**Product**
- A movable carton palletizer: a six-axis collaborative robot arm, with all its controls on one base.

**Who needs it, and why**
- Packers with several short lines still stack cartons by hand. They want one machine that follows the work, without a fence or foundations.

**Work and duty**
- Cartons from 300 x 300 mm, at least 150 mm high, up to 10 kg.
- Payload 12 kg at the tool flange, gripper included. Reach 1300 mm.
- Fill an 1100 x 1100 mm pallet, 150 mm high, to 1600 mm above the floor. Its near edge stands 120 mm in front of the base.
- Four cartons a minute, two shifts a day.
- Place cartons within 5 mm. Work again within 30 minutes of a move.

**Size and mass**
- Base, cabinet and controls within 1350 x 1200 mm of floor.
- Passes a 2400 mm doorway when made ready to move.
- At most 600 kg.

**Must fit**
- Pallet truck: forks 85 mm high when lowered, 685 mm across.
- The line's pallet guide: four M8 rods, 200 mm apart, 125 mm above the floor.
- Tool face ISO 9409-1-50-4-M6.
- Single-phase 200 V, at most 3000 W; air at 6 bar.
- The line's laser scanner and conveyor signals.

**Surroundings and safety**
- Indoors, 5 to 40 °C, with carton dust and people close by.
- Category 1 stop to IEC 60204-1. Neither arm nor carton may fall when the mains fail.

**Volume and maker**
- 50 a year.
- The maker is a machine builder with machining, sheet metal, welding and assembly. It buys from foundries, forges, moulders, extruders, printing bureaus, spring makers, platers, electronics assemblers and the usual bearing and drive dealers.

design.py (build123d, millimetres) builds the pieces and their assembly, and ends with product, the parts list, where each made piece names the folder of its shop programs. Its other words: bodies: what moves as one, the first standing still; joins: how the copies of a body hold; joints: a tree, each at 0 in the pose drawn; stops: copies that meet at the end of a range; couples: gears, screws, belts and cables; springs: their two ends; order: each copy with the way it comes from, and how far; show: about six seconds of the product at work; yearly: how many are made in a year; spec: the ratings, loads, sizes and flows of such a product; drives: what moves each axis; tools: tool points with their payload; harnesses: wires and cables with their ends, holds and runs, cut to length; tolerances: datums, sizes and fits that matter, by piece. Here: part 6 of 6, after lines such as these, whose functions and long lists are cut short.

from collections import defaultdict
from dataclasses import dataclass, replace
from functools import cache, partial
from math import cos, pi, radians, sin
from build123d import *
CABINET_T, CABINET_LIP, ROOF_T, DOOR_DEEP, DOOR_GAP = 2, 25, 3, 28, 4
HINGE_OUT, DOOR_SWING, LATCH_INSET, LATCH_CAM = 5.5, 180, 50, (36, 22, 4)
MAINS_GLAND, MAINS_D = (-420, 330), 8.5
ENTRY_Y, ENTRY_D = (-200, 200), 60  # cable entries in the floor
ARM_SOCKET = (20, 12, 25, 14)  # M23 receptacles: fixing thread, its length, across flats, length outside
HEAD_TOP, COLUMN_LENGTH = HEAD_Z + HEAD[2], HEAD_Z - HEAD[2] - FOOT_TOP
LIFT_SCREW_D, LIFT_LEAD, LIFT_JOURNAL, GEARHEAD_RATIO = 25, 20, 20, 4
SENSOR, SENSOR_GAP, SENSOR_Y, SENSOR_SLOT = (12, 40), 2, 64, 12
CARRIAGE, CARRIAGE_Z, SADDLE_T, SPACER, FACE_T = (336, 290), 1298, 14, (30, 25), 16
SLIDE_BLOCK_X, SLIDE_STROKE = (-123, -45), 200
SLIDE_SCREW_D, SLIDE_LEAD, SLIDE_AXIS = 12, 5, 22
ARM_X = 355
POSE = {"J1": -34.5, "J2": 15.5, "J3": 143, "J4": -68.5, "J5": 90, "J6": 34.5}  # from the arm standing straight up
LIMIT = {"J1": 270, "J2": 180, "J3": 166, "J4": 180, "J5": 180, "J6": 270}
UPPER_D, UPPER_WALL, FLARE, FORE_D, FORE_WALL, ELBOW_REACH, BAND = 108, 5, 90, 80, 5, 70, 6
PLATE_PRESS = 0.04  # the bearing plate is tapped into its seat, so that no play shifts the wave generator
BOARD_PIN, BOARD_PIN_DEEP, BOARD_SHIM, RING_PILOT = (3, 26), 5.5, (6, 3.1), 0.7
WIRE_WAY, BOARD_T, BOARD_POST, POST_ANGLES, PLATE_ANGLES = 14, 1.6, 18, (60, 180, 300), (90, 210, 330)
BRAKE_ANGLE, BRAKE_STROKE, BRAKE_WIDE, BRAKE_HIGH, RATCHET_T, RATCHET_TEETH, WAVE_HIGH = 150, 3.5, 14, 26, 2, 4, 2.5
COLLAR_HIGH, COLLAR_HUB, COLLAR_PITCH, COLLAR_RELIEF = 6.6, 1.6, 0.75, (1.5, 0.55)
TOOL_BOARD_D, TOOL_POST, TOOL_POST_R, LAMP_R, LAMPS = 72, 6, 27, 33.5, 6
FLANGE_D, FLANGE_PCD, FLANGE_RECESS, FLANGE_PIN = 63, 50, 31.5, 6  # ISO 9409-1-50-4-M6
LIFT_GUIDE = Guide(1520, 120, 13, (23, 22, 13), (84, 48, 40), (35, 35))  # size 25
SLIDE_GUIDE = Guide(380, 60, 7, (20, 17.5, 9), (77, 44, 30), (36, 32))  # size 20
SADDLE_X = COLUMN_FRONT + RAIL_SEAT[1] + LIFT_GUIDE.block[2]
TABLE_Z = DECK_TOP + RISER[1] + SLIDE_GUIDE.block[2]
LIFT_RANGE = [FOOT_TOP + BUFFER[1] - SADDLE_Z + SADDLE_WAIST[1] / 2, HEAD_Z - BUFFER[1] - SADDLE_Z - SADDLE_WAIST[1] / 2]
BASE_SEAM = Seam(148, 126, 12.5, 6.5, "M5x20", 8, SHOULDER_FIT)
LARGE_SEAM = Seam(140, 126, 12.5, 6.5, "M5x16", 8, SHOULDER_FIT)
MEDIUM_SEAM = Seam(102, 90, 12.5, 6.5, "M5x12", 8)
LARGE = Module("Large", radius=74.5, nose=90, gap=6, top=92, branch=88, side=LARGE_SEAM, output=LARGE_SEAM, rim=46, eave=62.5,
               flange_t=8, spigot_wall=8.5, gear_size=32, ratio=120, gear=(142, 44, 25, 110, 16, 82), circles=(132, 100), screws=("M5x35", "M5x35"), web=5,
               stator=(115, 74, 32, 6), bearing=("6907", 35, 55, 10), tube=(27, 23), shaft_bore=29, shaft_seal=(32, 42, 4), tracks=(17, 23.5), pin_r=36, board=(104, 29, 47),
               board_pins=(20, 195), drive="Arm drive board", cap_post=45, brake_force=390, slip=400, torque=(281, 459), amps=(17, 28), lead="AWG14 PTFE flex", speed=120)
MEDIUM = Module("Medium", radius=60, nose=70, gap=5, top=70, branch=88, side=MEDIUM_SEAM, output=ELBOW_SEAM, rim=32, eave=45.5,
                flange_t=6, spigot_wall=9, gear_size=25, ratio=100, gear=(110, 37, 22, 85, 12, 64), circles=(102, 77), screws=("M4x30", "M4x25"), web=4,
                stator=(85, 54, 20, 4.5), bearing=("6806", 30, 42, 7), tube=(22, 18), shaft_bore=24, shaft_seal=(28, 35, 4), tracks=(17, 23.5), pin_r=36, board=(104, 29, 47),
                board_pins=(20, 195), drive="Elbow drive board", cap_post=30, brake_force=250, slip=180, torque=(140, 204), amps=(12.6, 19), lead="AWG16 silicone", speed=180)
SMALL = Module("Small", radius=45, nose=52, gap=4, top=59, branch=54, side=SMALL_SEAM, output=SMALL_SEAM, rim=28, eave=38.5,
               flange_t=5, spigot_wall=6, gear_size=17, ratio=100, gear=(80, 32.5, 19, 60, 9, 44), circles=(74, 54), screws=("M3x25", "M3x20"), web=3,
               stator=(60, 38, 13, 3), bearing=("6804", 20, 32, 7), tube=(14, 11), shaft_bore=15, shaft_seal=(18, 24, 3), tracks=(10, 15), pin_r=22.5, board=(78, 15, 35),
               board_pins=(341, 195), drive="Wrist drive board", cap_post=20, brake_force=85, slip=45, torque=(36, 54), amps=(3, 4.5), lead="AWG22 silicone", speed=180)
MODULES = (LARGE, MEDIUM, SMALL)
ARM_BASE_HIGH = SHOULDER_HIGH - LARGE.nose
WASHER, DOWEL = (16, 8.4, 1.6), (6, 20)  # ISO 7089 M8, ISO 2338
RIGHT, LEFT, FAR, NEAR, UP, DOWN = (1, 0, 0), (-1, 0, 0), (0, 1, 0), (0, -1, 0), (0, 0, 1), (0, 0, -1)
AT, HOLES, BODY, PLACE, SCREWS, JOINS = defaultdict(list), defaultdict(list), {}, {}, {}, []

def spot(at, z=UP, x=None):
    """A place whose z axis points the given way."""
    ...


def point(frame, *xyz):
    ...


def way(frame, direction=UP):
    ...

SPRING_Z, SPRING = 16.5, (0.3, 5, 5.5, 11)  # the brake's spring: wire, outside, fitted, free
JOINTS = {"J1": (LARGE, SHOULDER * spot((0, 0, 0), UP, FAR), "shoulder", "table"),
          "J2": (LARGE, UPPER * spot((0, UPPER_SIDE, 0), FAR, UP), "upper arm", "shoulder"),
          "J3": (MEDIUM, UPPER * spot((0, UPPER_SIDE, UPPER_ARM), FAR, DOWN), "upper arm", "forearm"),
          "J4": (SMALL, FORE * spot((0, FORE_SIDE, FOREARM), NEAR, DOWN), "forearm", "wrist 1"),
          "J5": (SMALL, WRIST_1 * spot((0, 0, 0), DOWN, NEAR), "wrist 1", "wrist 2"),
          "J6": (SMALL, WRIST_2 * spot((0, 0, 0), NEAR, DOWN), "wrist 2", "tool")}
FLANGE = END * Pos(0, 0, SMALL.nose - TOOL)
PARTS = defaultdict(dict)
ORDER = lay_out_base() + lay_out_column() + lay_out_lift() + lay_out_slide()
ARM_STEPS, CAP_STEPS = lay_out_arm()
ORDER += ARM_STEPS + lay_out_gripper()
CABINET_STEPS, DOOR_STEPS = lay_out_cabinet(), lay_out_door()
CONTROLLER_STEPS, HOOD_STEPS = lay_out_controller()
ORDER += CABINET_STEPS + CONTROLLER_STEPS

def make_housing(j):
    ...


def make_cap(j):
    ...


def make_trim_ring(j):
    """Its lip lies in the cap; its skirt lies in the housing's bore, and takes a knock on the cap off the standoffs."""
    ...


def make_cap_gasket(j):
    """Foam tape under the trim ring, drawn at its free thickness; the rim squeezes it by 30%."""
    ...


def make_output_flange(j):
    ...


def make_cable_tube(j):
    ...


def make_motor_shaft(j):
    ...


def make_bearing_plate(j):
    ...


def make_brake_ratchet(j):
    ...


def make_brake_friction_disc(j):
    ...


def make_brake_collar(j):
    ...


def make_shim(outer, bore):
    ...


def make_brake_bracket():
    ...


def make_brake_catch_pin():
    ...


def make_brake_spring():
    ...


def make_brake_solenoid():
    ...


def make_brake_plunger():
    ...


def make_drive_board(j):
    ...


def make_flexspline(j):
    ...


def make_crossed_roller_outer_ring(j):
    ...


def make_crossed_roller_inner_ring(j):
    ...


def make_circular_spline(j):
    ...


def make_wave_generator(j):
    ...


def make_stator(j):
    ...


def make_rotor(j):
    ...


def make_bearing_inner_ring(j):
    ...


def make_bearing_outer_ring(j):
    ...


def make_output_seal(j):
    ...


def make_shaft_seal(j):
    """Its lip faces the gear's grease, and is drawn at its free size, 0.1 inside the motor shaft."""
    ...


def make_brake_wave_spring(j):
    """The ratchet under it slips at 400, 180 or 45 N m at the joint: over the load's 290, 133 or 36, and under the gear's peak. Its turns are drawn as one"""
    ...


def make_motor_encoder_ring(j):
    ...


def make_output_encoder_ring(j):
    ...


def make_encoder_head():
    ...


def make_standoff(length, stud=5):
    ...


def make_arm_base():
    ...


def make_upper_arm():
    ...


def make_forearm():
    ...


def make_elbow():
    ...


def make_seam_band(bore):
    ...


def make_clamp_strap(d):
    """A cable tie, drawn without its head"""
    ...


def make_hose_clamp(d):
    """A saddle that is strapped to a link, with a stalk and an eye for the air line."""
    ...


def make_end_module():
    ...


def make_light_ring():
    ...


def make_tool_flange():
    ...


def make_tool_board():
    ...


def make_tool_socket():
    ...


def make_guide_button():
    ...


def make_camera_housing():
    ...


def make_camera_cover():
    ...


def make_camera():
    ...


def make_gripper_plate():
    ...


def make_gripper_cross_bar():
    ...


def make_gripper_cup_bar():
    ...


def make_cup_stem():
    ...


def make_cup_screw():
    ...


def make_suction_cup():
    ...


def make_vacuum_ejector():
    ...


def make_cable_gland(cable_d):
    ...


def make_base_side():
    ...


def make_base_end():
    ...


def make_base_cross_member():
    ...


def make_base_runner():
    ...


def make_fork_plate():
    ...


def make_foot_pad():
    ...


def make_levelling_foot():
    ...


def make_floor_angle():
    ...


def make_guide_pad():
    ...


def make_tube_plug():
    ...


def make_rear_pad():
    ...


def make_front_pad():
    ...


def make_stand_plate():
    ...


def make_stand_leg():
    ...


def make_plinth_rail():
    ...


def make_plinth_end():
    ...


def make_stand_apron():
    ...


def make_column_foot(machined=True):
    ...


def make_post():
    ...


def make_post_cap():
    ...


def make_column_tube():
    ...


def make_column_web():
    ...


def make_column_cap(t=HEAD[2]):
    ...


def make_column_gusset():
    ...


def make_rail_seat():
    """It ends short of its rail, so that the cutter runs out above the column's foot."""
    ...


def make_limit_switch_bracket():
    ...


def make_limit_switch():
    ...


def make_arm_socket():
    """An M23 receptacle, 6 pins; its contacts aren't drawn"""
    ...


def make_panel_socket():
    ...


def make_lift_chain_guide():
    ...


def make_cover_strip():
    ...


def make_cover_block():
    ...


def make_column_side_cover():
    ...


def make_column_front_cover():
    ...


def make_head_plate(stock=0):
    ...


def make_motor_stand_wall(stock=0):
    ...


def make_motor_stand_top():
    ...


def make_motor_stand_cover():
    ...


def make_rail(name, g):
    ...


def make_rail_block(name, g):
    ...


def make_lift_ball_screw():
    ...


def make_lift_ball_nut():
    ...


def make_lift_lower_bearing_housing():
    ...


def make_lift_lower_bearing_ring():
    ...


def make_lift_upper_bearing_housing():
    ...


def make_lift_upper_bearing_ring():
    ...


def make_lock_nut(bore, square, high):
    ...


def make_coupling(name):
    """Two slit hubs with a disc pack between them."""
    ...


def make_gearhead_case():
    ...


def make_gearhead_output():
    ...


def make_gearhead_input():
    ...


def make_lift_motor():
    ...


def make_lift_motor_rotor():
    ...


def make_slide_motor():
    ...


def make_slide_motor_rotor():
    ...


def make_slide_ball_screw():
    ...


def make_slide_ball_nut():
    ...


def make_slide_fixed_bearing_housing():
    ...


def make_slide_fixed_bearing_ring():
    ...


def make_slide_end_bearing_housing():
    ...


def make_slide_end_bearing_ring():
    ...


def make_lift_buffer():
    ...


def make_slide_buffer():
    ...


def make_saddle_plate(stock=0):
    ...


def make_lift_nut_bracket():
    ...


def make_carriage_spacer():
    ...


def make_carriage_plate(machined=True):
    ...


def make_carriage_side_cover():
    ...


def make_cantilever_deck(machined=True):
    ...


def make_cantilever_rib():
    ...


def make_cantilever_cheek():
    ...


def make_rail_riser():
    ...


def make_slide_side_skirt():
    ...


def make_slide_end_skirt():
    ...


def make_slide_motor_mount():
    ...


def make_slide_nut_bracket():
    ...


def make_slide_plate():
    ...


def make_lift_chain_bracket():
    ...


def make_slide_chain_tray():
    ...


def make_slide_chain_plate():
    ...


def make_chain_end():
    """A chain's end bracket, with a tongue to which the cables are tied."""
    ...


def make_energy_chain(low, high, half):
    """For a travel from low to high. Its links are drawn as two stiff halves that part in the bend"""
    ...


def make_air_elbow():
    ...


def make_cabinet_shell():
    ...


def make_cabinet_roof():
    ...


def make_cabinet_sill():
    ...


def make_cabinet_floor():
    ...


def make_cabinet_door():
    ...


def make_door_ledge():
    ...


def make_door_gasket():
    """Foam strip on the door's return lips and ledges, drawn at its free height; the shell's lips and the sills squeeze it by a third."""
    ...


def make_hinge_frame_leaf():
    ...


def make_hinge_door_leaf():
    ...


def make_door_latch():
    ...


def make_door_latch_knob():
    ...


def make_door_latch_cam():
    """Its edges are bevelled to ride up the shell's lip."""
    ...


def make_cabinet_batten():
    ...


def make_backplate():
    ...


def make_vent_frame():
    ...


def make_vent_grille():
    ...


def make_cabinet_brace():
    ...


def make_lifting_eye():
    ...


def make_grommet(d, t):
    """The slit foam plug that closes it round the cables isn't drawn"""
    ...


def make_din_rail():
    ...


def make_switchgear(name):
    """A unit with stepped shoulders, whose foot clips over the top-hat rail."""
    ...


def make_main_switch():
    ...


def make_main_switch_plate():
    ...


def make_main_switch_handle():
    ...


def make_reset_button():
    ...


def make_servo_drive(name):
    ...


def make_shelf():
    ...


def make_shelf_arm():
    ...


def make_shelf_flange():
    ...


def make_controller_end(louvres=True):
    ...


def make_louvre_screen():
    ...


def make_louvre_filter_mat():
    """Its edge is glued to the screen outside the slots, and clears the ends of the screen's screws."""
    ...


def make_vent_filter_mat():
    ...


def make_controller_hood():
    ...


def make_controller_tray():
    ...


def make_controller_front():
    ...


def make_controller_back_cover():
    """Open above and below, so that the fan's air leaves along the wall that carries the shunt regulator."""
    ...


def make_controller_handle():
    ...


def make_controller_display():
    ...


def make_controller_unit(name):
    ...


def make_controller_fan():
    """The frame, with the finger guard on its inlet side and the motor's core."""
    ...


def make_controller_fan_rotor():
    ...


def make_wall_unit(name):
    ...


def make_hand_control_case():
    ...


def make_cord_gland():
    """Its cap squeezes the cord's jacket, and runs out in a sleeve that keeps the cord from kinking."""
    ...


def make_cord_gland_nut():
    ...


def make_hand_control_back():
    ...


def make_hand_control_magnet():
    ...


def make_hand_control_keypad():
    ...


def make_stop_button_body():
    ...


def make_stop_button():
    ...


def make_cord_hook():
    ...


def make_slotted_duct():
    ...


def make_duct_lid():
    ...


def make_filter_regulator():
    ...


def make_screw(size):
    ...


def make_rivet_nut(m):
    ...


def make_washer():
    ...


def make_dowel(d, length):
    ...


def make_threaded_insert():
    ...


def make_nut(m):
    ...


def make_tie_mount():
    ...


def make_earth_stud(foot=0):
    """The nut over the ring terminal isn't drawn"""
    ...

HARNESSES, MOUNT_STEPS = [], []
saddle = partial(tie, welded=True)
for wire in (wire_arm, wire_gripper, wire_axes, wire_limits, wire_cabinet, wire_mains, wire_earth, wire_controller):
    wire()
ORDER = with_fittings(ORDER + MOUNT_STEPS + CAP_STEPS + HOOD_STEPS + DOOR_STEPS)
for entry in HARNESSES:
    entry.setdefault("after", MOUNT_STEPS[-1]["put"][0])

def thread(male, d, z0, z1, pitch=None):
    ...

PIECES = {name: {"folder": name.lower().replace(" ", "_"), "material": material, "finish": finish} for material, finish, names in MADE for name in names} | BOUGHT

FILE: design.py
for j in MODULES:
    PIECES[f"{j.name} motor shaft"]["threads"] = [thread(True, j.shaft_thread, j.shaft_top, j.journal_top + COLLAR_RELIEF[0], COLLAR_PITCH)]
    PIECES[f"{j.name} brake collar"]["threads"] = [thread(False, j.shaft_thread, 0, COLLAR_HIGH, COLLAR_PITCH)]

# the seats that keep the wave generator on the gear's axis; the bearing plate is never loose in its own
TOLERANCES = {}
for j in MODULES:
    TOLERANCES[f"{j.name} housing"] = {
        "general": "ISO 2768-mK", "datums": [[0, j.hub_r + 5, j.gear_seat], [0, j.gear[0] / 2, j.gear_seat - 5]],
        "features": [{"at": [0, j.gear[0] / 2, j.gear_seat - 5], "size": "H7"}, {"at": [0, j.pilot, j.deck + 1.5], "size": [0, PLATE_PRESS], "position": 0.03},
                     {"at": [0, j.bearing[2] / 2, j.front_z + 3], "size": "H7", "position": 0.03}]}
    TOLERANCES[f"{j.name} bearing plate"] = {
        "general": "ISO 2768-mK", "datums": [[0, -(j.pilot + j.stator[0] / 2) / 2, 0], [0, -j.pilot, 2]],
        "features": [{"at": [0, -j.pilot, 2], "size": [0, PLATE_PRESS]}, {"at": [0, j.bearing[2] / 2, j.rear_z - j.deck + 3], "size": "H7", "position": 0.02}]}

# the sockets and spigots of the three large seams, which carry the arm by friction
TOLERANCES["Large housing"]["features"].append({"at": [LARGE.branch - LARGE_SEAM.back, LARGE_SEAM.bore / 2, 0], "size": "H7"})
for name, across, level, band in (("Arm base", BASE_SEAM.bore, ARM_BASE_HIGH, "H7"), ("Large output flange", LARGE_SEAM.spigot, 0, "h6"), ("Upper arm", LARGE_SEAM.spigot, 0, "h7")):
    seat = [0, across / 2, level - LARGE_SEAM.back]
    TOLERANCES[name] = {"general": "ISO 2768-mK", "datums": [[0, across / 2 + 2, level], seat], "features": [{"at": seat, "size": band}]}


# ---------------------------------------------------------------- how it moves
def hinge(name, on, moves, frame, **more):
    return {"name": name, "type": "hinge", "on": on, "moves": moves, "at": point(frame, 0, 0, 0), "axis": way(frame), **more}


def slide(name, on, moves, frame, travel, **more):
    return {"name": name, "type": "slide", "on": on, "moves": moves, "at": point(frame, 0, 0, 0), "axis": way(frame), "range": travel, **more}


LINKS = ["table", "shoulder", "upper arm", "forearm", "wrist 1", "wrist 2", "tool"]
AXES = [slide("lift", "frame", "carriage", Pos(SADDLE_X, 0, CARRIAGE_Z), LIFT_RANGE), slide("slide", "carriage", "table", spot((ARM_X, 0, TABLE_Z), RIGHT), [0, SLIDE_STROKE])]
SHAFTS = [hinge("lift screw", "frame", "lift screw", Pos(0, 0, HEAD_TOP)), hinge("lift rotor", "frame", "lift rotor", PLACE["Lift motor-1"]),
          hinge("slide screw", "carriage", "slide screw", PLACE["Slide ball screw-1"])]
COUPLES = [{"follows": "lift screw", "drive": "lift", "ratio": -360 / LIFT_LEAD, "between": ["Lift ball screw-1", "Lift ball nut-1"], "unit": True},
           {"follows": "lift rotor", "drive": "lift screw", "ratio": GEARHEAD_RATIO, "between": ["Gearhead input-1", "Gearhead output-1"], "unit": True},
           {"follows": "slide screw", "drive": "slide", "ratio": -360 / SLIDE_LEAD, "between": ["Slide ball screw-1", "Slide ball nut-1"], "unit": True}]
# the lift's servo drive limits its peak to what the coupling bears
DRIVES = [{"joint": "lift", "by": ["Lift motor-1", "Lift motor rotor-1"], "rated": 2500, "peak": 5700, "speed": 250, "brake": True},
          {"joint": "slide", "by": ["Slide motor-1", "Slide motor rotor-1"], "rated": 350, "peak": 1000, "speed": 250, "brake": True}]
STOPS = [{"joint": "lift", "at": LIFT_RANGE[0], "between": ["Saddle plate-1", "Lift buffer-1"]}, {"joint": "lift", "at": LIFT_RANGE[1], "between": ["Saddle plate-1", "Lift buffer-3"]},
         {"joint": "slide", "at": 0, "between": ["Slide ball nut-1", "Slide buffer-1"]}, {"joint": "slide", "at": SLIDE_STROKE, "between": ["Slide nut bracket-1", "Slide buffer-2"]}]
SPRINGS = []
for (axis, (j, at, case, driven)), parent, child in zip(JOINTS.items(), LINKS, LINKS[1:]):
    own, rotor, brake = PARTS[axis], f"{axis} rotor", f"{axis} brake"
    pivot, brake_at = at * spot((0, 0, j.gear_seat - j.gear[2] / 2), DOWN if axis == "J4" else UP), PLACE[own["Brake bracket"]]
    # the ranges are the arm's own; the controller keeps it off the slide, the column and itself
    AXES.append(hinge(axis, parent, child, pivot, range=[-LIMIT[axis] - POSE[axis], LIMIT[axis] - POSE[axis]]))
    # the brake is drawn released: the solenoid holds its pin up against the spring
    SHAFTS += [hinge(rotor, case, rotor, pivot), slide(brake, case, brake, brake_at * Pos(0, 0, SPRING_Z), [-BRAKE_STROKE, 0], holds_by=[own["Brake solenoid"], own["Brake plunger"]])]
    SHAFTS.append(hinge(f"{axis} brake slip", rotor, f"{axis} ratchet", PLACE[own["brake ratchet"]], holds_by=[own["brake wave spring"], own["brake ratchet"]]))
    # with the flexspline held and the circular spline as the output, the motor makes one turn more than the gear's name says
    COUPLES.append({"follows": rotor, "drive": axis, "ratio": (j.ratio + 1) * (1 if case == parent else -1), "between": [own["wave generator"], own["circular spline"]], "unit": True})
    DRIVES.append({"joint": axis, "by": [own["stator"], own["rotor"]], "rated": j.torque[0], "peak": j.torque[1], "speed": j.speed, "brake": True})
    STOPS += [{"joint": brake, "at": 0, "between": [own["Brake plunger"], own["Brake solenoid"]]}, {"joint": brake, "at": -BRAKE_STROKE, "between": [own["Brake catch pin"], own["Brake bracket"]]}]
    SPRINGS.append({"copy": own["Brake spring"], "from": [case, point(brake_at, 0, 0, SPRING_Z + SPRING[2])], "to": [brake, point(brake_at, 0, 0, SPRING_Z)]})

DOOR_JOINTS = [hinge("door", "frame", "door", PLACE["Hinge frame leaf-2"] * spot((0, HINGE_OUT, 0), DOWN), range=[0, DOOR_SWING], after={"latch 1": 90, "latch 2": 90}, holds_by="hand")]
STOPS += [{"joint": "door", "at": 0, "between": ["Door gasket-1", "Cabinet shell-1"]}, {"joint": "door", "at": DOOR_SWING, "between": ["Hinge door leaf-2", "Hinge frame leaf-2"]}]
for k in (1, 2):
    DOOR_JOINTS.append(hinge(f"latch {k}", "door", f"latch {k}", PLACE[f"Door latch-{k}"], range=[0, 90], holds_by=[f"Door latch cam-{k}", "Cabinet shell-1"]))
    STOPS += [{"joint": f"latch {k}", "at": end, "between": [f"Door latch knob-{k}", f"Door latch-{k}"]} for end in (0, 90)]


def reach(lift, out, swing, shoulder, elbow, twist, seconds, tilt=0):
    return {"move": {"lift": lift, "slide": out, "J1": swing, "J2": shoulder, "J3": elbow, "J4": -shoulder - elbow, "J5": tilt, "J6": twist}, "seconds": seconds}


SHOW = [reach(100, 0, -50, 5, -30, 0, 1, tilt=30), reach(-700, 0, -85, 25, -25, 30, 2), reach(200, 100, -30, 10, -40, 60, 2),
        reach(200, 200, 35, 38, -72, 55, 1.2), reach(40, 200, 35, 38, -72, 55, 0.6), reach(0, 0, 0, 0, 0, 0, 1.2)]

if __name__ == "__main__":
    assembly = Compound(children=[
        *[at * make_base_side() for at in AT["Base side"]],  # Base side
        *[at * make_base_end() for at in AT["Base end"]],  # Base end
        *[at * make_base_cross_member() for at in AT["Base cross member"]],  # Base cross member
        *[at * make_base_runner() for at in AT["Base runner"]],  # Base runner
        *[at * make_fork_plate() for at in AT["Fork plate"]],  # Fork plate
        *[at * make_foot_pad() for at in AT["Foot pad"]],  # Foot pad
        *[at * make_levelling_foot() for at in AT["Levelling foot"]],  # Levelling foot
        PLACE["Rear pad-1"] * make_rear_pad(),  # Rear pad-1
        PLACE["Front pad-1"] * make_front_pad(),  # Front pad-1
        *[at * make_stand_plate() for at in AT["Stand plate"]],  # Stand plate
        *[at * make_stand_leg() for at in AT["Stand leg"]],  # Stand leg
        *[at * make_plinth_rail() for at in AT["Plinth rail"]],  # Plinth rail
        *[at * make_plinth_end() for at in AT["Plinth end"]],  # Plinth end
        *[at * make_stand_apron() for at in AT["Stand apron"]],  # Stand apron
        *[at * make_floor_angle() for at in AT["Floor angle"]],  # Floor angle
        *[at * make_rivet_nut(8) for at in AT["Rivet nut M8"]],  # Rivet nut M8
        PLACE["Column foot-1"] * make_column_foot(),  # Column foot-1
        PLACE["Post-1"] * make_post(),  # Post-1
        PLACE["Post cap-1"] * make_post_cap(),  # Post cap-1
        PLACE["Column web-1"] * make_column_web(),  # Column web-1
        *[at * make_column_tube() for at in AT["Column tube"]],  # Column tube
        *[at * make_column_cap() for at in AT["Column cap"]],  # Column cap
        *[at * make_rail_seat() for at in AT["Rail seat"]],  # Rail seat
        *[at * make_column_gusset() for at in AT["Column gusset"]],  # Column gusset
        *[at * make_cover_block() for at in AT["Cover block"]],  # Cover block
        *[at * make_rail("Lift rail", LIFT_GUIDE) for at in AT["Lift rail"]],  # Lift rail
        *[at * make_rail_block("Lift rail block", LIFT_GUIDE) for at in AT["Lift rail block"]],  # Lift rail block
        PLACE["Lift lower bearing housing-1"] * make_lift_lower_bearing_housing(),  # Lift lower bearing housing-1
        PLACE["Lift lower bearing ring-1"] * make_lift_lower_bearing_ring(),  # Lift lower bearing ring-1
        PLACE["Lift ball screw-1"] * make_lift_ball_screw(),  # Lift ball screw-1
        PLACE["Lift ball nut-1"] * make_lift_ball_nut(),  # Lift ball nut-1
        PLACE["Lift nut bracket-1"] * make_lift_nut_bracket(),  # Lift nut bracket-1
        PLACE["Saddle plate-1"] * make_saddle_plate(),  # Saddle plate-1
        PLACE["Head plate-1"] * make_head_plate(),  # Head plate-1
        *[at * make_lift_buffer() for at in AT["Lift buffer"]],  # Lift buffer
        *[at * make_motor_stand_wall() for at in AT["Motor stand wall"]],  # Motor stand wall
        PLACE["Lift upper bearing housing-1"] * make_lift_upper_bearing_housing(),  # Lift upper bearing housing-1
        PLACE["Lift upper bearing ring-1"] * make_lift_upper_bearing_ring(),  # Lift upper bearing ring-1
        PLACE["Lift lock nut-1"] * make_lock_nut(LIFT_JOURNAL, 30, 11),  # Lift lock nut-1
        PLACE["Lift coupling-1"] * make_coupling("Lift coupling"),  # Lift coupling-1
        PLACE["Motor stand top-1"] * make_motor_stand_top(),  # Motor stand top-1
        PLACE["Gearhead case-1"] * make_gearhead_case(),  # Gearhead case-1
        PLACE["Gearhead output-1"] * make_gearhead_output(),  # Gearhead output-1

        PLACE["Gearhead input-1"] * make_gearhead_input(),  # Gearhead input-1
        PLACE["Lift motor-1"] * make_lift_motor(),  # Lift motor-1
        PLACE["Lift motor rotor-1"] * make_lift_motor_rotor(),  # Lift motor rotor-1
        *[at * make_motor_stand_cover() for at in AT["Motor stand cover"]],  # Motor stand cover
        *[at * make_column_side_cover() for at in AT["Column side cover"]],  # Column side cover
        PLACE["Column front cover-1"] * make_column_front_cover(),  # Column front cover-1
        PLACE["Carriage plate-1"] * make_carriage_plate(),  # Carriage plate-1
        PLACE["Cantilever deck-1"] * make_cantilever_deck(),  # Cantilever deck-1
        *[at * make_cantilever_rib() for at in AT["Cantilever rib"]],  # Cantilever rib
        *[at * make_cantilever_cheek() for at in AT["Cantilever cheek"]],  # Cantilever cheek
        *[at * make_rail_riser() for at in AT["Rail riser"]],  # Rail riser
        *[at * make_carriage_spacer() for at in AT["Carriage spacer"]],  # Carriage spacer
        *[at * make_rail("Slide rail", SLIDE_GUIDE) for at in AT["Slide rail"]],  # Slide rail
        *[at * make_rail_block("Slide rail block", SLIDE_GUIDE) for at in AT["Slide rail block"]],  # Slide rail block
        PLACE["Slide motor mount-1"] * make_slide_motor_mount(),  # Slide motor mount-1
        PLACE["Slide motor-1"] * make_slide_motor(),  # Slide motor-1
        PLACE["Slide motor rotor-1"] * make_slide_motor_rotor(),  # Slide motor rotor-1
        PLACE["Slide coupling-1"] * make_coupling("Slide coupling"),  # Slide coupling-1
        PLACE["Slide ball screw-1"] * make_slide_ball_screw(),  # Slide ball screw-1
        PLACE["Slide lock nut-1"] * make_lock_nut(10, 16, 6),  # Slide lock nut-1
        PLACE["Slide fixed bearing housing-1"] * make_slide_fixed_bearing_housing(),  # Slide fixed bearing housing-1
        PLACE["Slide fixed bearing ring-1"] * make_slide_fixed_bearing_ring(),  # Slide fixed bearing ring-1
        PLACE["Slide end bearing housing-1"] * make_slide_end_bearing_housing(),  # Slide end bearing housing-1
        PLACE["Slide end bearing ring-1"] * make_slide_end_bearing_ring(),  # Slide end bearing ring-1
        *[at * make_slide_buffer() for at in AT["Slide buffer"]],  # Slide buffer
        PLACE["Slide ball nut-1"] * make_slide_ball_nut(),  # Slide ball nut-1
        PLACE["Slide nut bracket-1"] * make_slide_nut_bracket(),  # Slide nut bracket-1
        *[at * make_slide_side_skirt() for at in AT["Slide side skirt"]],  # Slide side skirt
        PLACE["Slide end skirt-1"] * make_slide_end_skirt(),  # Slide end skirt-1
        PLACE["Slide plate-1"] * make_slide_plate(),  # Slide plate-1
        PLACE["Air elbow-1"] * make_air_elbow(),  # Air elbow-1
        *[at * make_guide_pad() for at in AT["Guide pad"]],  # Guide pad
        *[at * make_tube_plug() for at in AT["Tube plug"]],  # Tube plug
        *[at * make_washer() for at in AT["Washer M8"]],  # Washer M8
        *[at * make_dowel(*DOWEL) for at in AT["Dowel pin"]],  # Dowel pin
        *[at * make_cover_strip() for at in AT["Cover strip"]],  # Cover strip
        *[at * make_limit_switch_bracket() for at in AT["Limit switch bracket"]],  # Limit switch bracket
        *[at * make_limit_switch() for at in AT["Limit switch"]],  # Limit switch
        *[at * make_lock_nut(SENSOR[0], 17, 4) for at in AT["Limit switch nut"]],  # Limit switch nut
        *[at * make_panel_socket() for at in AT["Panel socket"]],  # Panel socket
        *[at * make_lock_nut(16, 20, 4) for at in AT["Panel socket nut"]],  # Panel socket nut
        PLACE["Carriage side cover-1"] * make_carriage_side_cover(),  # Carriage side cover-1
        PLACE["Lift chain guide-1"] * make_lift_chain_guide(),  # Lift chain guide-1
        PLACE["Lift chain bracket-1"] * make_lift_chain_bracket(),  # Lift chain bracket-1
        PLACE["Slide chain tray-1"] * make_slide_chain_tray(),  # Slide chain tray-1
        PLACE["Slide chain plate-1"] * make_slide_chain_plate(),  # Slide chain plate-1
        *[at * make_chain_end() for at in AT["Chain end"]],  # Chain end
        PLACE["Lift energy chain fixed half-1"] * make_energy_chain(*LIFT_RANGE, Keep.BOTTOM),  # Lift energy chain fixed half-1
        PLACE["Lift energy chain moving half-1"] * make_energy_chain(*LIFT_RANGE, Keep.TOP),  # Lift energy chain moving half-1
        PLACE["Slide energy chain fixed half-1"] * make_energy_chain(0, SLIDE_STROKE, Keep.BOTTOM),  # Slide energy chain fixed half-1
        PLACE["Slide energy chain moving half-1"] * make_energy_chain(0, SLIDE_STROKE, Keep.TOP),  # Slide energy chain moving half-1
        PLACE["Arm base-1"] * make_arm_base(),  # Arm base-1
        PLACE["Arm inlet-1"] * make_arm_socket(),  # Arm inlet-1
        PLACE["Upper arm-1"] * make_upper_arm(),  # Upper arm-1
        PLACE["Elbow-1"] * make_elbow(),  # Elbow-1
        PLACE["Forearm-1"] * make_forearm(),  # Forearm-1
        PLACE["End module-1"] * make_end_module(),  # End module-1
        *[at * make_housing(LARGE) for at in AT["Large housing"]],  # Large housing
        *[at * make_output_flange(LARGE) for at in AT["Large output flange"]],  # Large output flange
        *[at * make_flexspline(LARGE) for at in AT["Large flexspline"]],  # Large flexspline
        *[at * make_crossed_roller_outer_ring(LARGE) for at in AT["Large crossed roller outer ring"]],  # Large crossed roller outer ring
        *[at * make_crossed_roller_inner_ring(LARGE) for at in AT["Large crossed roller inner ring"]],  # Large crossed roller inner ring
        *[at * make_circular_spline(LARGE) for at in AT["Large circular spline"]],  # Large circular spline
        *[at * make_wave_generator(LARGE) for at in AT["Large wave generator"]],  # Large wave generator
        *[at * make_cable_tube(LARGE) for at in AT["Large cable tube"]],  # Large cable tube
        *[at * make_output_seal(LARGE) for at in AT["Large output seal"]],  # Large output seal
        *[at * make_shaft_seal(LARGE) for at in AT["Large shaft seal"]],  # Large shaft seal
        *[at * make_shim(*LARGE.wave_spring) for at in AT["Large brake shim"]],  # Large brake shim
        *[at * make_shim(*LARGE.ring_shim) for at in AT["Large encoder shim"]],  # Large encoder shim
        *[at * make_stator(LARGE) for at in AT["Large stator"]],  # Large stator
        *[at * make_rotor(LARGE) for at in AT["Large rotor"]],  # Large rotor
        *[at * make_motor_shaft(LARGE) for at in AT["Large motor shaft"]],  # Large motor shaft
        *[at * make_bearing_inner_ring(LARGE) for at in AT["Large bearing inner ring"]],  # Large bearing inner ring
        *[at * make_bearing_outer_ring(LARGE) for at in AT["Large bearing outer ring"]],  # Large bearing outer ring
        *[at * make_bearing_plate(LARGE) for at in AT["Large bearing plate"]],  # Large bearing plate
        *[at * make_brake_friction_disc(LARGE) for at in AT["Large brake friction disc"]],  # Large brake friction disc
        *[at * make_brake_ratchet(LARGE) for at in AT["Large brake ratchet"]],  # Large brake ratchet
        *[at * make_brake_wave_spring(LARGE) for at in AT["Large brake wave spring"]],  # Large brake wave spring
        *[at * make_brake_collar(LARGE) for at in AT["Large brake collar"]],  # Large brake collar
        *[at * make_motor_encoder_ring(LARGE) for at in AT["Large motor encoder ring"]],  # Large motor encoder ring
        *[at * make_output_encoder_ring(LARGE) for at in AT["Large output encoder ring"]],  # Large output encoder ring
        *[at * make_brake_bracket() for at in AT["Brake bracket"]],  # Brake bracket
        *[at * make_brake_solenoid() for at in AT["Brake solenoid"]],  # Brake solenoid
        *[at * make_brake_plunger() for at in AT["Brake plunger"]],  # Brake plunger
        *[at * make_brake_catch_pin() for at in AT["Brake catch pin"]],  # Brake catch pin
        *[at * make_brake_spring() for at in AT["Brake spring"]],  # Brake spring
        *[at * make_drive_board(LARGE) for at in AT["Arm drive board"]],  # Arm drive board
        PLACE["Elbow drive board-1"] * make_drive_board(MEDIUM),  # Elbow drive board-1
        *[at * make_encoder_head() for at in AT["Output encoder head"]],  # Output encoder head
        *[at * make_encoder_head() for at in AT["Motor encoder head"]],  # Motor encoder head
        *[at * make_standoff(BOARD_POST) for at in AT["Board standoff"]],  # Board standoff
        *[at * make_shim(*BOARD_SHIM) for at in AT["Board shim"]],  # Board shim
        *[at * make_dowel(*BOARD_PIN) for at in AT["Board pin"]],  # Board pin
        *[at * make_standoff(LARGE.cap_post) for at in AT["Large cap standoff"]],  # Large cap standoff
        *[at * make_cap(LARGE) for at in AT["Large cap"]],  # Large cap
        *[at * make_trim_ring(LARGE) for at in AT["Large trim ring"]],  # Large trim ring
        *[at * make_cap_gasket(LARGE) for at in AT["Large cap gasket"]],  # Large cap gasket
        PLACE["Medium housing-1"] * make_housing(MEDIUM),  # Medium housing-1
        PLACE["Medium output flange-1"] * make_output_flange(MEDIUM),  # Medium output flange-1
        PLACE["Medium flexspline-1"] * make_flexspline(MEDIUM),  # Medium flexspline-1
        PLACE["Medium crossed roller outer ring-1"] * make_crossed_roller_outer_ring(MEDIUM),  # Medium crossed roller outer ring-1
        PLACE["Medium crossed roller inner ring-1"] * make_crossed_roller_inner_ring(MEDIUM),  # Medium crossed roller inner ring-1
        PLACE["Medium circular spline-1"] * make_circular_spline(MEDIUM),  # Medium circular spline-1
        PLACE["Medium wave generator-1"] * make_wave_generator(MEDIUM),  # Medium wave generator-1
        PLACE["Medium cable tube-1"] * make_cable_tube(MEDIUM),  # Medium cable tube-1
        PLACE["Medium output seal-1"] * make_output_seal(MEDIUM),  # Medium output seal-1
        PLACE["Medium shaft seal-1"] * make_shaft_seal(MEDIUM),  # Medium shaft seal-1
        PLACE["Medium brake shim-1"] * make_shim(*MEDIUM.wave_spring),  # Medium brake shim-1
        PLACE["Medium encoder shim-1"] * make_shim(*MEDIUM.ring_shim),  # Medium encoder shim-1
        PLACE["Medium stator-1"] * make_stator(MEDIUM),  # Medium stator-1
        PLACE["Medium rotor-1"] * make_rotor(MEDIUM),  # Medium rotor-1
        PLACE["Medium motor shaft-1"] * make_motor_shaft(MEDIUM),  # Medium motor shaft-1
        *[at * make_bearing_inner_ring(MEDIUM) for at in AT["Medium bearing inner ring"]],  # Medium bearing inner ring
        *[at * make_bearing_outer_ring(MEDIUM) for at in AT["Medium bearing outer ring"]],  # Medium bearing outer ring
        PLACE["Medium bearing plate-1"] * make_bearing_plate(MEDIUM),  # Medium bearing plate-1
        PLACE["Medium brake friction disc-1"] * make_brake_friction_disc(MEDIUM),  # Medium brake friction disc-1
        PLACE["Medium brake ratchet-1"] * make_brake_ratchet(MEDIUM),  # Medium brake ratchet-1
        PLACE["Medium brake wave spring-1"] * make_brake_wave_spring(MEDIUM),  # Medium brake wave spring-1
        PLACE["Medium brake collar-1"] * make_brake_collar(MEDIUM),  # Medium brake collar-1
        PLACE["Medium motor encoder ring-1"] * make_motor_encoder_ring(MEDIUM),  # Medium motor encoder ring-1
        PLACE["Medium output encoder ring-1"] * make_output_encoder_ring(MEDIUM),  # Medium output encoder ring-1
        *[at * make_standoff(MEDIUM.cap_post) for at in AT["Medium cap standoff"]],  # Medium cap standoff
        PLACE["Medium cap-1"] * make_cap(MEDIUM),  # Medium cap-1
        PLACE["Medium trim ring-1"] * make_trim_ring(MEDIUM),  # Medium trim ring-1
        PLACE["Medium cap gasket-1"] * make_cap_gasket(MEDIUM),  # Medium cap gasket-1
        *[at * make_housing(SMALL) for at in AT["Small housing"]],  # Small housing
        *[at * make_output_flange(SMALL) for at in AT["Small output flange"]],  # Small output flange
        *[at * make_flexspline(SMALL) for at in AT["Small flexspline"]],  # Small flexspline
        *[at * make_crossed_roller_outer_ring(SMALL) for at in AT["Small crossed roller outer ring"]],  # Small crossed roller outer ring
        *[at * make_crossed_roller_inner_ring(SMALL) for at in AT["Small crossed roller inner ring"]],  # Small crossed roller inner ring
        *[at * make_circular_spline(SMALL) for at in AT["Small circular spline"]],  # Small circular spline
        *[at * make_wave_generator(SMALL) for at in AT["Small wave generator"]],  # Small wave generator
        *[at * make_cable_tube(SMALL) for at in AT["Small cable tube"]],  # Small cable tube
        *[at * make_output_seal(SMALL) for at in AT["Small output seal"]],  # Small output seal
        *[at * make_shaft_seal(SMALL) for at in AT["Small shaft seal"]],  # Small shaft seal
        *[at * make_shim(*SMALL.wave_spring) for at in AT["Small brake shim"]],  # Small brake shim
        *[at * make_shim(*SMALL.ring_shim) for at in AT["Small encoder shim"]],  # Small encoder shim
        *[at * make_stator(SMALL) for at in AT["Small stator"]],  # Small stator
        *[at * make_rotor(SMALL) for at in AT["Small rotor"]],  # Small rotor
        *[at * make_motor_shaft(SMALL) for at in AT["Small motor shaft"]],  # Small motor shaft
        *[at * make_bearing_inner_ring(SMALL) for at in AT["Small bearing inner ring"]],  # Small bearing inner ring
        *[at * make_bearing_outer_ring(SMALL) for at in AT["Small bearing outer ring"]],  # Small bearing outer ring
        *[at * make_bearing_plate(SMALL) for at in AT["Small bearing plate"]],  # Small bearing plate
        *[at * make_brake_friction_disc(SMALL) for at in AT["Small brake friction disc"]],  # Small brake friction disc
        *[at * make_brake_ratchet(SMALL) for at in AT["Small brake ratchet"]],  # Small brake ratchet
        *[at * make_brake_wave_spring(SMALL) for at in AT["Small brake wave spring"]],  # Small brake wave spring
        *[at * make_brake_collar(SMALL) for at in AT["Small brake collar"]],  # Small brake collar
        *[at * make_motor_encoder_ring(SMALL) for at in AT["Small motor encoder ring"]],  # Small motor encoder ring
        *[at * make_output_encoder_ring(SMALL) for at in AT["Small output encoder ring"]],  # Small output encoder ring
        *[at * make_drive_board(SMALL) for at in AT["Wrist drive board"]],  # Wrist drive board
        *[at * make_standoff(SMALL.cap_post) for at in AT["Small cap standoff"]],  # Small cap standoff
        *[at * make_cap(SMALL) for at in AT["Small cap"]],  # Small cap
        *[at * make_trim_ring(SMALL) for at in AT["Small trim ring"]],  # Small trim ring
        *[at * make_cap_gasket(SMALL) for at in AT["Small cap gasket"]],  # Small cap gasket
        PLACE["Shoulder seam band-1"] * make_seam_band(LARGE_SEAM.outer - 4),  # Shoulder seam band-1
        PLACE["Elbow seam band-1"] * make_seam_band(MEDIUM_SEAM.outer - 2),  # Elbow seam band-1
        *[at * make_seam_band(FORE_D) for at in AT["Forearm seam band"]],  # Forearm seam band
        *[at * make_hose_clamp(UPPER_D) for at in AT["Upper arm hose clamp"]],  # Upper arm hose clamp
        *[at * make_clamp_strap(UPPER_D) for at in AT["Upper arm clamp strap"]],  # Upper arm clamp strap
        *[at * make_hose_clamp(FORE_D) for at in AT["Forearm hose clamp"]],  # Forearm hose clamp
        *[at * make_clamp_strap(FORE_D) for at in AT["Forearm clamp strap"]],  # Forearm clamp strap
        PLACE["Light ring-1"] * make_light_ring(),  # Light ring-1
        PLACE["Tool flange-1"] * make_tool_flange(),  # Tool flange-1
        *[at * make_standoff(TOOL_POST, 4) for at in AT["Tool board standoff"]],  # Tool board standoff
        PLACE["Tool board-1"] * make_tool_board(),  # Tool board-1
        PLACE["Tool socket-1"] * make_tool_socket(),  # Tool socket-1
        PLACE["Guide button-1"] * make_guide_button(),  # Guide button-1
        PLACE["Camera housing-1"] * make_camera_housing(),  # Camera housing-1
        PLACE["Camera cover-1"] * make_camera_cover(),  # Camera cover-1
        PLACE["Camera-1"] * make_camera(),  # Camera-1
        *[at * make_threaded_insert() for at in AT["Threaded insert"]],  # Threaded insert
        PLACE["Gripper plate-1"] * make_gripper_plate(),  # Gripper plate-1
        PLACE["Flange pin-1"] * make_dowel(FLANGE_PIN, 16),  # Flange pin-1
        *[at * make_gripper_cross_bar() for at in AT["Gripper cross bar"]],  # Gripper cross bar
        *[at * make_gripper_cup_bar() for at in AT["Gripper cup bar"]],  # Gripper cup bar
        *[at * make_cup_stem() for at in AT["Cup stem"]],  # Cup stem
        *[at * make_suction_cup() for at in AT["Suction cup"]],  # Suction cup
        *[at * make_cup_screw() for at in AT["Cup screw"]],  # Cup screw
        PLACE["Vacuum ejector-1"] * make_vacuum_ejector(),  # Vacuum ejector-1
        PLACE["Cabinet shell-1"] * make_cabinet_shell(),  # Cabinet shell-1
        PLACE["Cabinet floor-1"] * make_cabinet_floor(),  # Cabinet floor-1
        PLACE["Cabinet roof-1"] * make_cabinet_roof(),  # Cabinet roof-1
        *[at * make_cabinet_batten() for at in AT["Cabinet batten"]],  # Cabinet batten
        *[at * make_cabinet_sill() for at in AT["Cabinet sill"]],  # Cabinet sill
        *[at * make_lifting_eye() for at in AT["Lifting eye"]],  # Lifting eye
        *[at * make_grommet(ENTRY_D, ROOF_T) for at in AT["Cabinet grommet"]],  # Cabinet grommet
        PLACE["Vent frame-1"] * make_vent_frame(),  # Vent frame-1
        PLACE["Vent grille-1"] * make_vent_grille(),  # Vent grille-1
        PLACE["Vent filter mat-1"] * make_vent_filter_mat(),  # Vent filter mat-1
        *[at * make_rivet_nut(4) for at in AT["Rivet nut M4"]],  # Rivet nut M4
        *[at * make_cable_gland(MAINS_D) for at in AT["Mains gland"]],  # Mains gland
        *[at * make_lock_nut(20, 26, 6) for at in AT["Mains gland nut"]],  # Mains gland nut
        *[at * make_cabinet_brace() for at in AT["Cabinet brace"]],  # Cabinet brace
        PLACE["Backplate-1"] * make_backplate(),  # Backplate-1
        *[at * make_din_rail() for at in AT["DIN rail"]],  # DIN rail
        PLACE["Breaker-1"] * make_switchgear("Breaker"),  # Breaker-1
        PLACE["Terminal block-1"] * make_switchgear("Terminal block"),  # Terminal block-1
        *[at * make_switchgear("Contactor") for at in AT["Contactor"]],  # Contactor
        PLACE["Main switch-1"] * make_main_switch(),  # Main switch-1
        PLACE["Main switch plate-1"] * make_main_switch_plate(),  # Main switch plate-1
        PLACE["Main switch handle-1"] * make_main_switch_handle(),  # Main switch handle-1
        PLACE["Reset button-1"] * make_reset_button(),  # Reset button-1
        PLACE["Reset button nut-1"] * make_lock_nut(22, 28, 4),  # Reset button nut-1
        PLACE["Control supply-1"] * make_switchgear("Control supply"),  # Control supply-1
        PLACE["Logic controller-1"] * make_switchgear("Logic controller"),  # Logic controller-1
        PLACE["Safety relay-1"] * make_switchgear("Safety relay"),  # Safety relay-1
        PLACE["Lift servo drive-1"] * make_servo_drive("Lift servo drive"),  # Lift servo drive-1
        PLACE["Slide servo drive-1"] * make_servo_drive("Slide servo drive"),  # Slide servo drive-1
        PLACE["Mains terminal-1"] * make_wall_unit("Mains terminal"),  # Mains terminal-1
        PLACE["Braking resistor-1"] * make_wall_unit("Braking resistor"),  # Braking resistor-1
        PLACE["Cabinet door-1"] * make_cabinet_door(),  # Cabinet door-1
        *[at * make_door_ledge() for at in AT["Door ledge"]],  # Door ledge
        PLACE["Door gasket-1"] * make_door_gasket(),  # Door gasket-1
        *[at * make_door_latch() for at in AT["Door latch"]],  # Door latch
        *[at * make_door_latch_knob() for at in AT["Door latch knob"]],  # Door latch knob
        *[at * make_door_latch_cam() for at in AT["Door latch cam"]],  # Door latch cam
        *[at * make_lock_nut(22, 27, 4) for at in AT["Door latch nut"]],  # Door latch nut
        *[at * make_hinge_frame_leaf() for at in AT["Hinge frame leaf"]],  # Hinge frame leaf
        *[at * make_hinge_door_leaf() for at in AT["Hinge door leaf"]],  # Hinge door leaf
        PLACE["Shelf-1"] * make_shelf(),  # Shelf-1
        PLACE["Shelf flange-1"] * make_shelf_flange(),  # Shelf flange-1
        *[at * make_shelf_arm() for at in AT["Shelf arm"]],  # Shelf arm
        *[at * make_controller_end() for at in AT["Controller end"]],  # Controller end
        *[at * make_louvre_screen() for at in AT["Louvre screen"]],  # Louvre screen
        *[at * make_louvre_filter_mat() for at in AT["Louvre filter mat"]],  # Louvre filter mat
        PLACE["Controller tray-1"] * make_controller_tray(),  # Controller tray-1
        PLACE["Controller hood-1"] * make_controller_hood(),  # Controller hood-1
        PLACE["Arm power supply-1"] * make_controller_unit("Arm power supply"),  # Arm power supply-1
        PLACE["Arm computer-1"] * make_controller_unit("Arm computer"),  # Arm computer-1
        PLACE["Controller fan-1"] * make_controller_fan(),  # Controller fan-1
        PLACE["Controller fan rotor-1"] * make_controller_fan_rotor(),  # Controller fan rotor-1
        PLACE["Arm fuse-1"] * make_wall_unit("Arm fuse"),  # Arm fuse-1
        PLACE["Shunt regulator-1"] * make_wall_unit("Shunt regulator"),  # Shunt regulator-1
        PLACE["Controller front-1"] * make_controller_front(),  # Controller front-1
        PLACE["Controller back cover-1"] * make_controller_back_cover(),  # Controller back cover-1
        PLACE["Arm socket-1"] * make_arm_socket(),  # Arm socket-1
        PLACE["Arm socket nut-1"] * make_lock_nut(ARM_SOCKET[0], ARM_SOCKET[2], 4),  # Arm socket nut-1
        *[at * make_controller_handle() for at in AT["Controller handle"]],  # Controller handle
        PLACE["Controller display-1"] * make_controller_display(),  # Controller display-1
        PLACE["Slotted duct-1"] * make_slotted_duct(),  # Slotted duct-1
        PLACE["Duct lid-1"] * make_duct_lid(),  # Duct lid-1
        PLACE["Filter regulator-1"] * make_filter_regulator(),  # Filter regulator-1
        PLACE["Hand control back-1"] * make_hand_control_back(),  # Hand control back-1
        PLACE["Hand control case-1"] * make_hand_control_case(),  # Hand control case-1
        *[at * make_hand_control_magnet() for at in AT["Hand control magnet"]],  # Hand control magnet
        PLACE["Stop button body-1"] * make_stop_button_body(),  # Stop button body-1
        PLACE["Stop button-1"] * make_stop_button(),  # Stop button-1
        PLACE["Stop button nut-1"] * make_lock_nut(16, 21, 4),  # Stop button nut-1
        PLACE["Hand control keypad-1"] * make_hand_control_keypad(),  # Hand control keypad-1
        PLACE["Cord hook-1"] * make_cord_hook(),  # Cord hook-1
        PLACE["Cord gland-1"] * make_cord_gland(),  # Cord gland-1
        PLACE["Cord gland nut-1"] * make_cord_gland_nut(),  # Cord gland nut-1
        *[at * make_tie_mount() for at in AT["Tie mount"]],  # Tie mount
        *[at * make_tie_mount() for at in AT["Tie saddle"]],  # Tie saddle
        PLACE["Earth stud-1"] * make_earth_stud(12),  # Earth stud-1
        PLACE["Rivet nut M5-1"] * make_rivet_nut(5),  # Rivet nut M5-1
        *[at * make_earth_stud() for at in AT["Earth weld stud"]],  # Earth weld stud
        *[at * make_nut(16) for at in AT["Nut M16"]],  # Nut M16
        *[at * make_nut(12) for at in AT["Nut M12"]],  # Nut M12
        *[at * make_screw("ISO7380 M3x10") for at in AT["Button screw M3x10"]],  # Button screw M3x10
        *[at * make_screw("ISO7380 M3x6") for at in AT["Button screw M3x6"]],  # Button screw M3x6
        *[at * make_screw("ISO7380 M3x8") for at in AT["Button screw M3x8"]],  # Button screw M3x8
        *[at * make_screw("ISO7380 M4x10") for at in AT["Button screw M4x10"]],  # Button screw M4x10
        *[at * make_screw("ISO7380 M4x12") for at in AT["Button screw M4x12"]],  # Button screw M4x12
        *[at * make_screw("ISO7380 M4x16") for at in AT["Button screw M4x16"]],  # Button screw M4x16
        *[at * make_screw("ISO7380 M4x6") for at in AT["Button screw M4x6"]],  # Button screw M4x6
        *[at * make_screw("ISO7380 M4x8") for at in AT["Button screw M4x8"]],  # Button screw M4x8
        *[at * make_screw("ISO7380 M5x10") for at in AT["Button screw M5x10"]],  # Button screw M5x10
        *[at * make_screw("ISO7380 M5x12") for at in AT["Button screw M5x12"]],  # Button screw M5x12
        *[at * make_screw("ISO7380 M5x8") for at in AT["Button screw M5x8"]],  # Button screw M5x8
        *[at * make_screw("ISO7380 M6x8") for at in AT["Button screw M6x8"]],  # Button screw M6x8
        *[at * make_screw("ISO4762 M10x30") for at in AT["Cap screw M10x30"]],  # Cap screw M10x30
        *[at * make_screw("ISO4762 M10x35") for at in AT["Cap screw M10x35"]],  # Cap screw M10x35
        *[at * make_screw("ISO4762 M12x30") for at in AT["Cap screw M12x30"]],  # Cap screw M12x30
        *[at * make_screw("ISO4762 M3x14") for at in AT["Cap screw M3x14"]],  # Cap screw M3x14
        *[at * make_screw("ISO4762 M3x16") for at in AT["Cap screw M3x16"]],  # Cap screw M3x16
        *[at * make_screw("ISO4762 M3x20") for at in AT["Cap screw M3x20"]],  # Cap screw M3x20
        *[at * make_screw("ISO4762 M3x25") for at in AT["Cap screw M3x25"]],  # Cap screw M3x25
        *[at * make_screw("ISO4762 M3x30") for at in AT["Cap screw M3x30"]],  # Cap screw M3x30
        *[at * make_screw("ISO4762 M3x8") for at in AT["Cap screw M3x8"]],  # Cap screw M3x8
        *[at * make_screw("ISO4762 M4x12") for at in AT["Cap screw M4x12"]],  # Cap screw M4x12
        *[at * make_screw("ISO4762 M4x25") for at in AT["Cap screw M4x25"]],  # Cap screw M4x25
        *[at * make_screw("ISO4762 M4x30") for at in AT["Cap screw M4x30"]],  # Cap screw M4x30
        *[at * make_screw("ISO4762 M4x35") for at in AT["Cap screw M4x35"]],  # Cap screw M4x35
        *[at * make_screw("ISO4762 M5x12") for at in AT["Cap screw M5x12"]],  # Cap screw M5x12
        *[at * make_screw("ISO4762 M5x16") for at in AT["Cap screw M5x16"]],  # Cap screw M5x16
        *[at * make_screw("ISO4762 M5x25") for at in AT["Cap screw M5x25"]],  # Cap screw M5x25
        *[at * make_screw("ISO4762 M5x30") for at in AT["Cap screw M5x30"]],  # Cap screw M5x30
        *[at * make_screw("ISO4762 M5x35") for at in AT["Cap screw M5x35"]],  # Cap screw M5x35
        *[at * make_screw("ISO4762 M5x55") for at in AT["Cap screw M5x55"]],  # Cap screw M5x55
        *[at * make_screw("ISO4762 M6x12") for at in AT["Cap screw M6x12"]],  # Cap screw M6x12
        *[at * make_screw("ISO4762 M6x14") for at in AT["Cap screw M6x14"]],  # Cap screw M6x14
        *[at * make_screw("ISO4762 M6x20") for at in AT["Cap screw M6x20"]],  # Cap screw M6x20
        *[at * make_screw("ISO4762 M6x25") for at in AT["Cap screw M6x25"]],  # Cap screw M6x25
        *[at * make_screw("ISO4762 M6x35") for at in AT["Cap screw M6x35"]],  # Cap screw M6x35
        *[at * make_screw("ISO4762 M8x20") for at in AT["Cap screw M8x20"]],  # Cap screw M8x20
        *[at * make_screw("ISO4762 M8x25") for at in AT["Cap screw M8x25"]],  # Cap screw M8x25
        *[at * make_screw("ISO4762 M8x30") for at in AT["Cap screw M8x30"]],  # Cap screw M8x30
        *[at * make_screw("ISO4762 M8x55") for at in AT["Cap screw M8x55"]],  # Cap screw M8x55
        *[at * make_screw("ISO10642 M4x10") for at in AT["Countersunk screw M4x10"]],  # Countersunk screw M4x10
        *[at * make_screw("ISO10642 M4x8") for at in AT["Countersunk screw M4x8"]],  # Countersunk screw M4x8
        *[at * make_screw("ISO10642 M5x12") for at in AT["Countersunk screw M5x12"]],  # Countersunk screw M5x12
        *[at * make_screw("ISO10642 M5x16") for at in AT["Countersunk screw M5x16"]],  # Countersunk screw M5x16
        *[at * make_screw("ISO10642 M5x20") for at in AT["Countersunk screw M5x20"]],  # Countersunk screw M5x20
    ])

product = {
    "name": "Collaborative palletizing robot: six-axis arm on a lift and slide",
    "yearly": 50,
    "pieces": PIECES,
    "bodies": {body: [copy for copy in BODY if BODY[copy] == body] for body in dict.fromkeys(BODY.values())},
    "joins": JOINS,
    "joints": AXES + SHAFTS + DOOR_JOINTS,
    "couples": COUPLES,
    "stops": STOPS,
    "springs": SPRINGS,
    "drives": DRIVES,
    "tools": [{"on": "Tool flange-1", "at": point(FLANGE, 0, 0, 0), "payload_kg": 12}],
    "harnesses": HARNESSES,
    "tolerances": TOLERANCES,
    "order": ORDER,
    "show": SHOW,
    "spec": {"grams": 490000, "volts": 200, "watts": 3000, "mates": [["Tool flange-1", "PCD 50"]]},
}
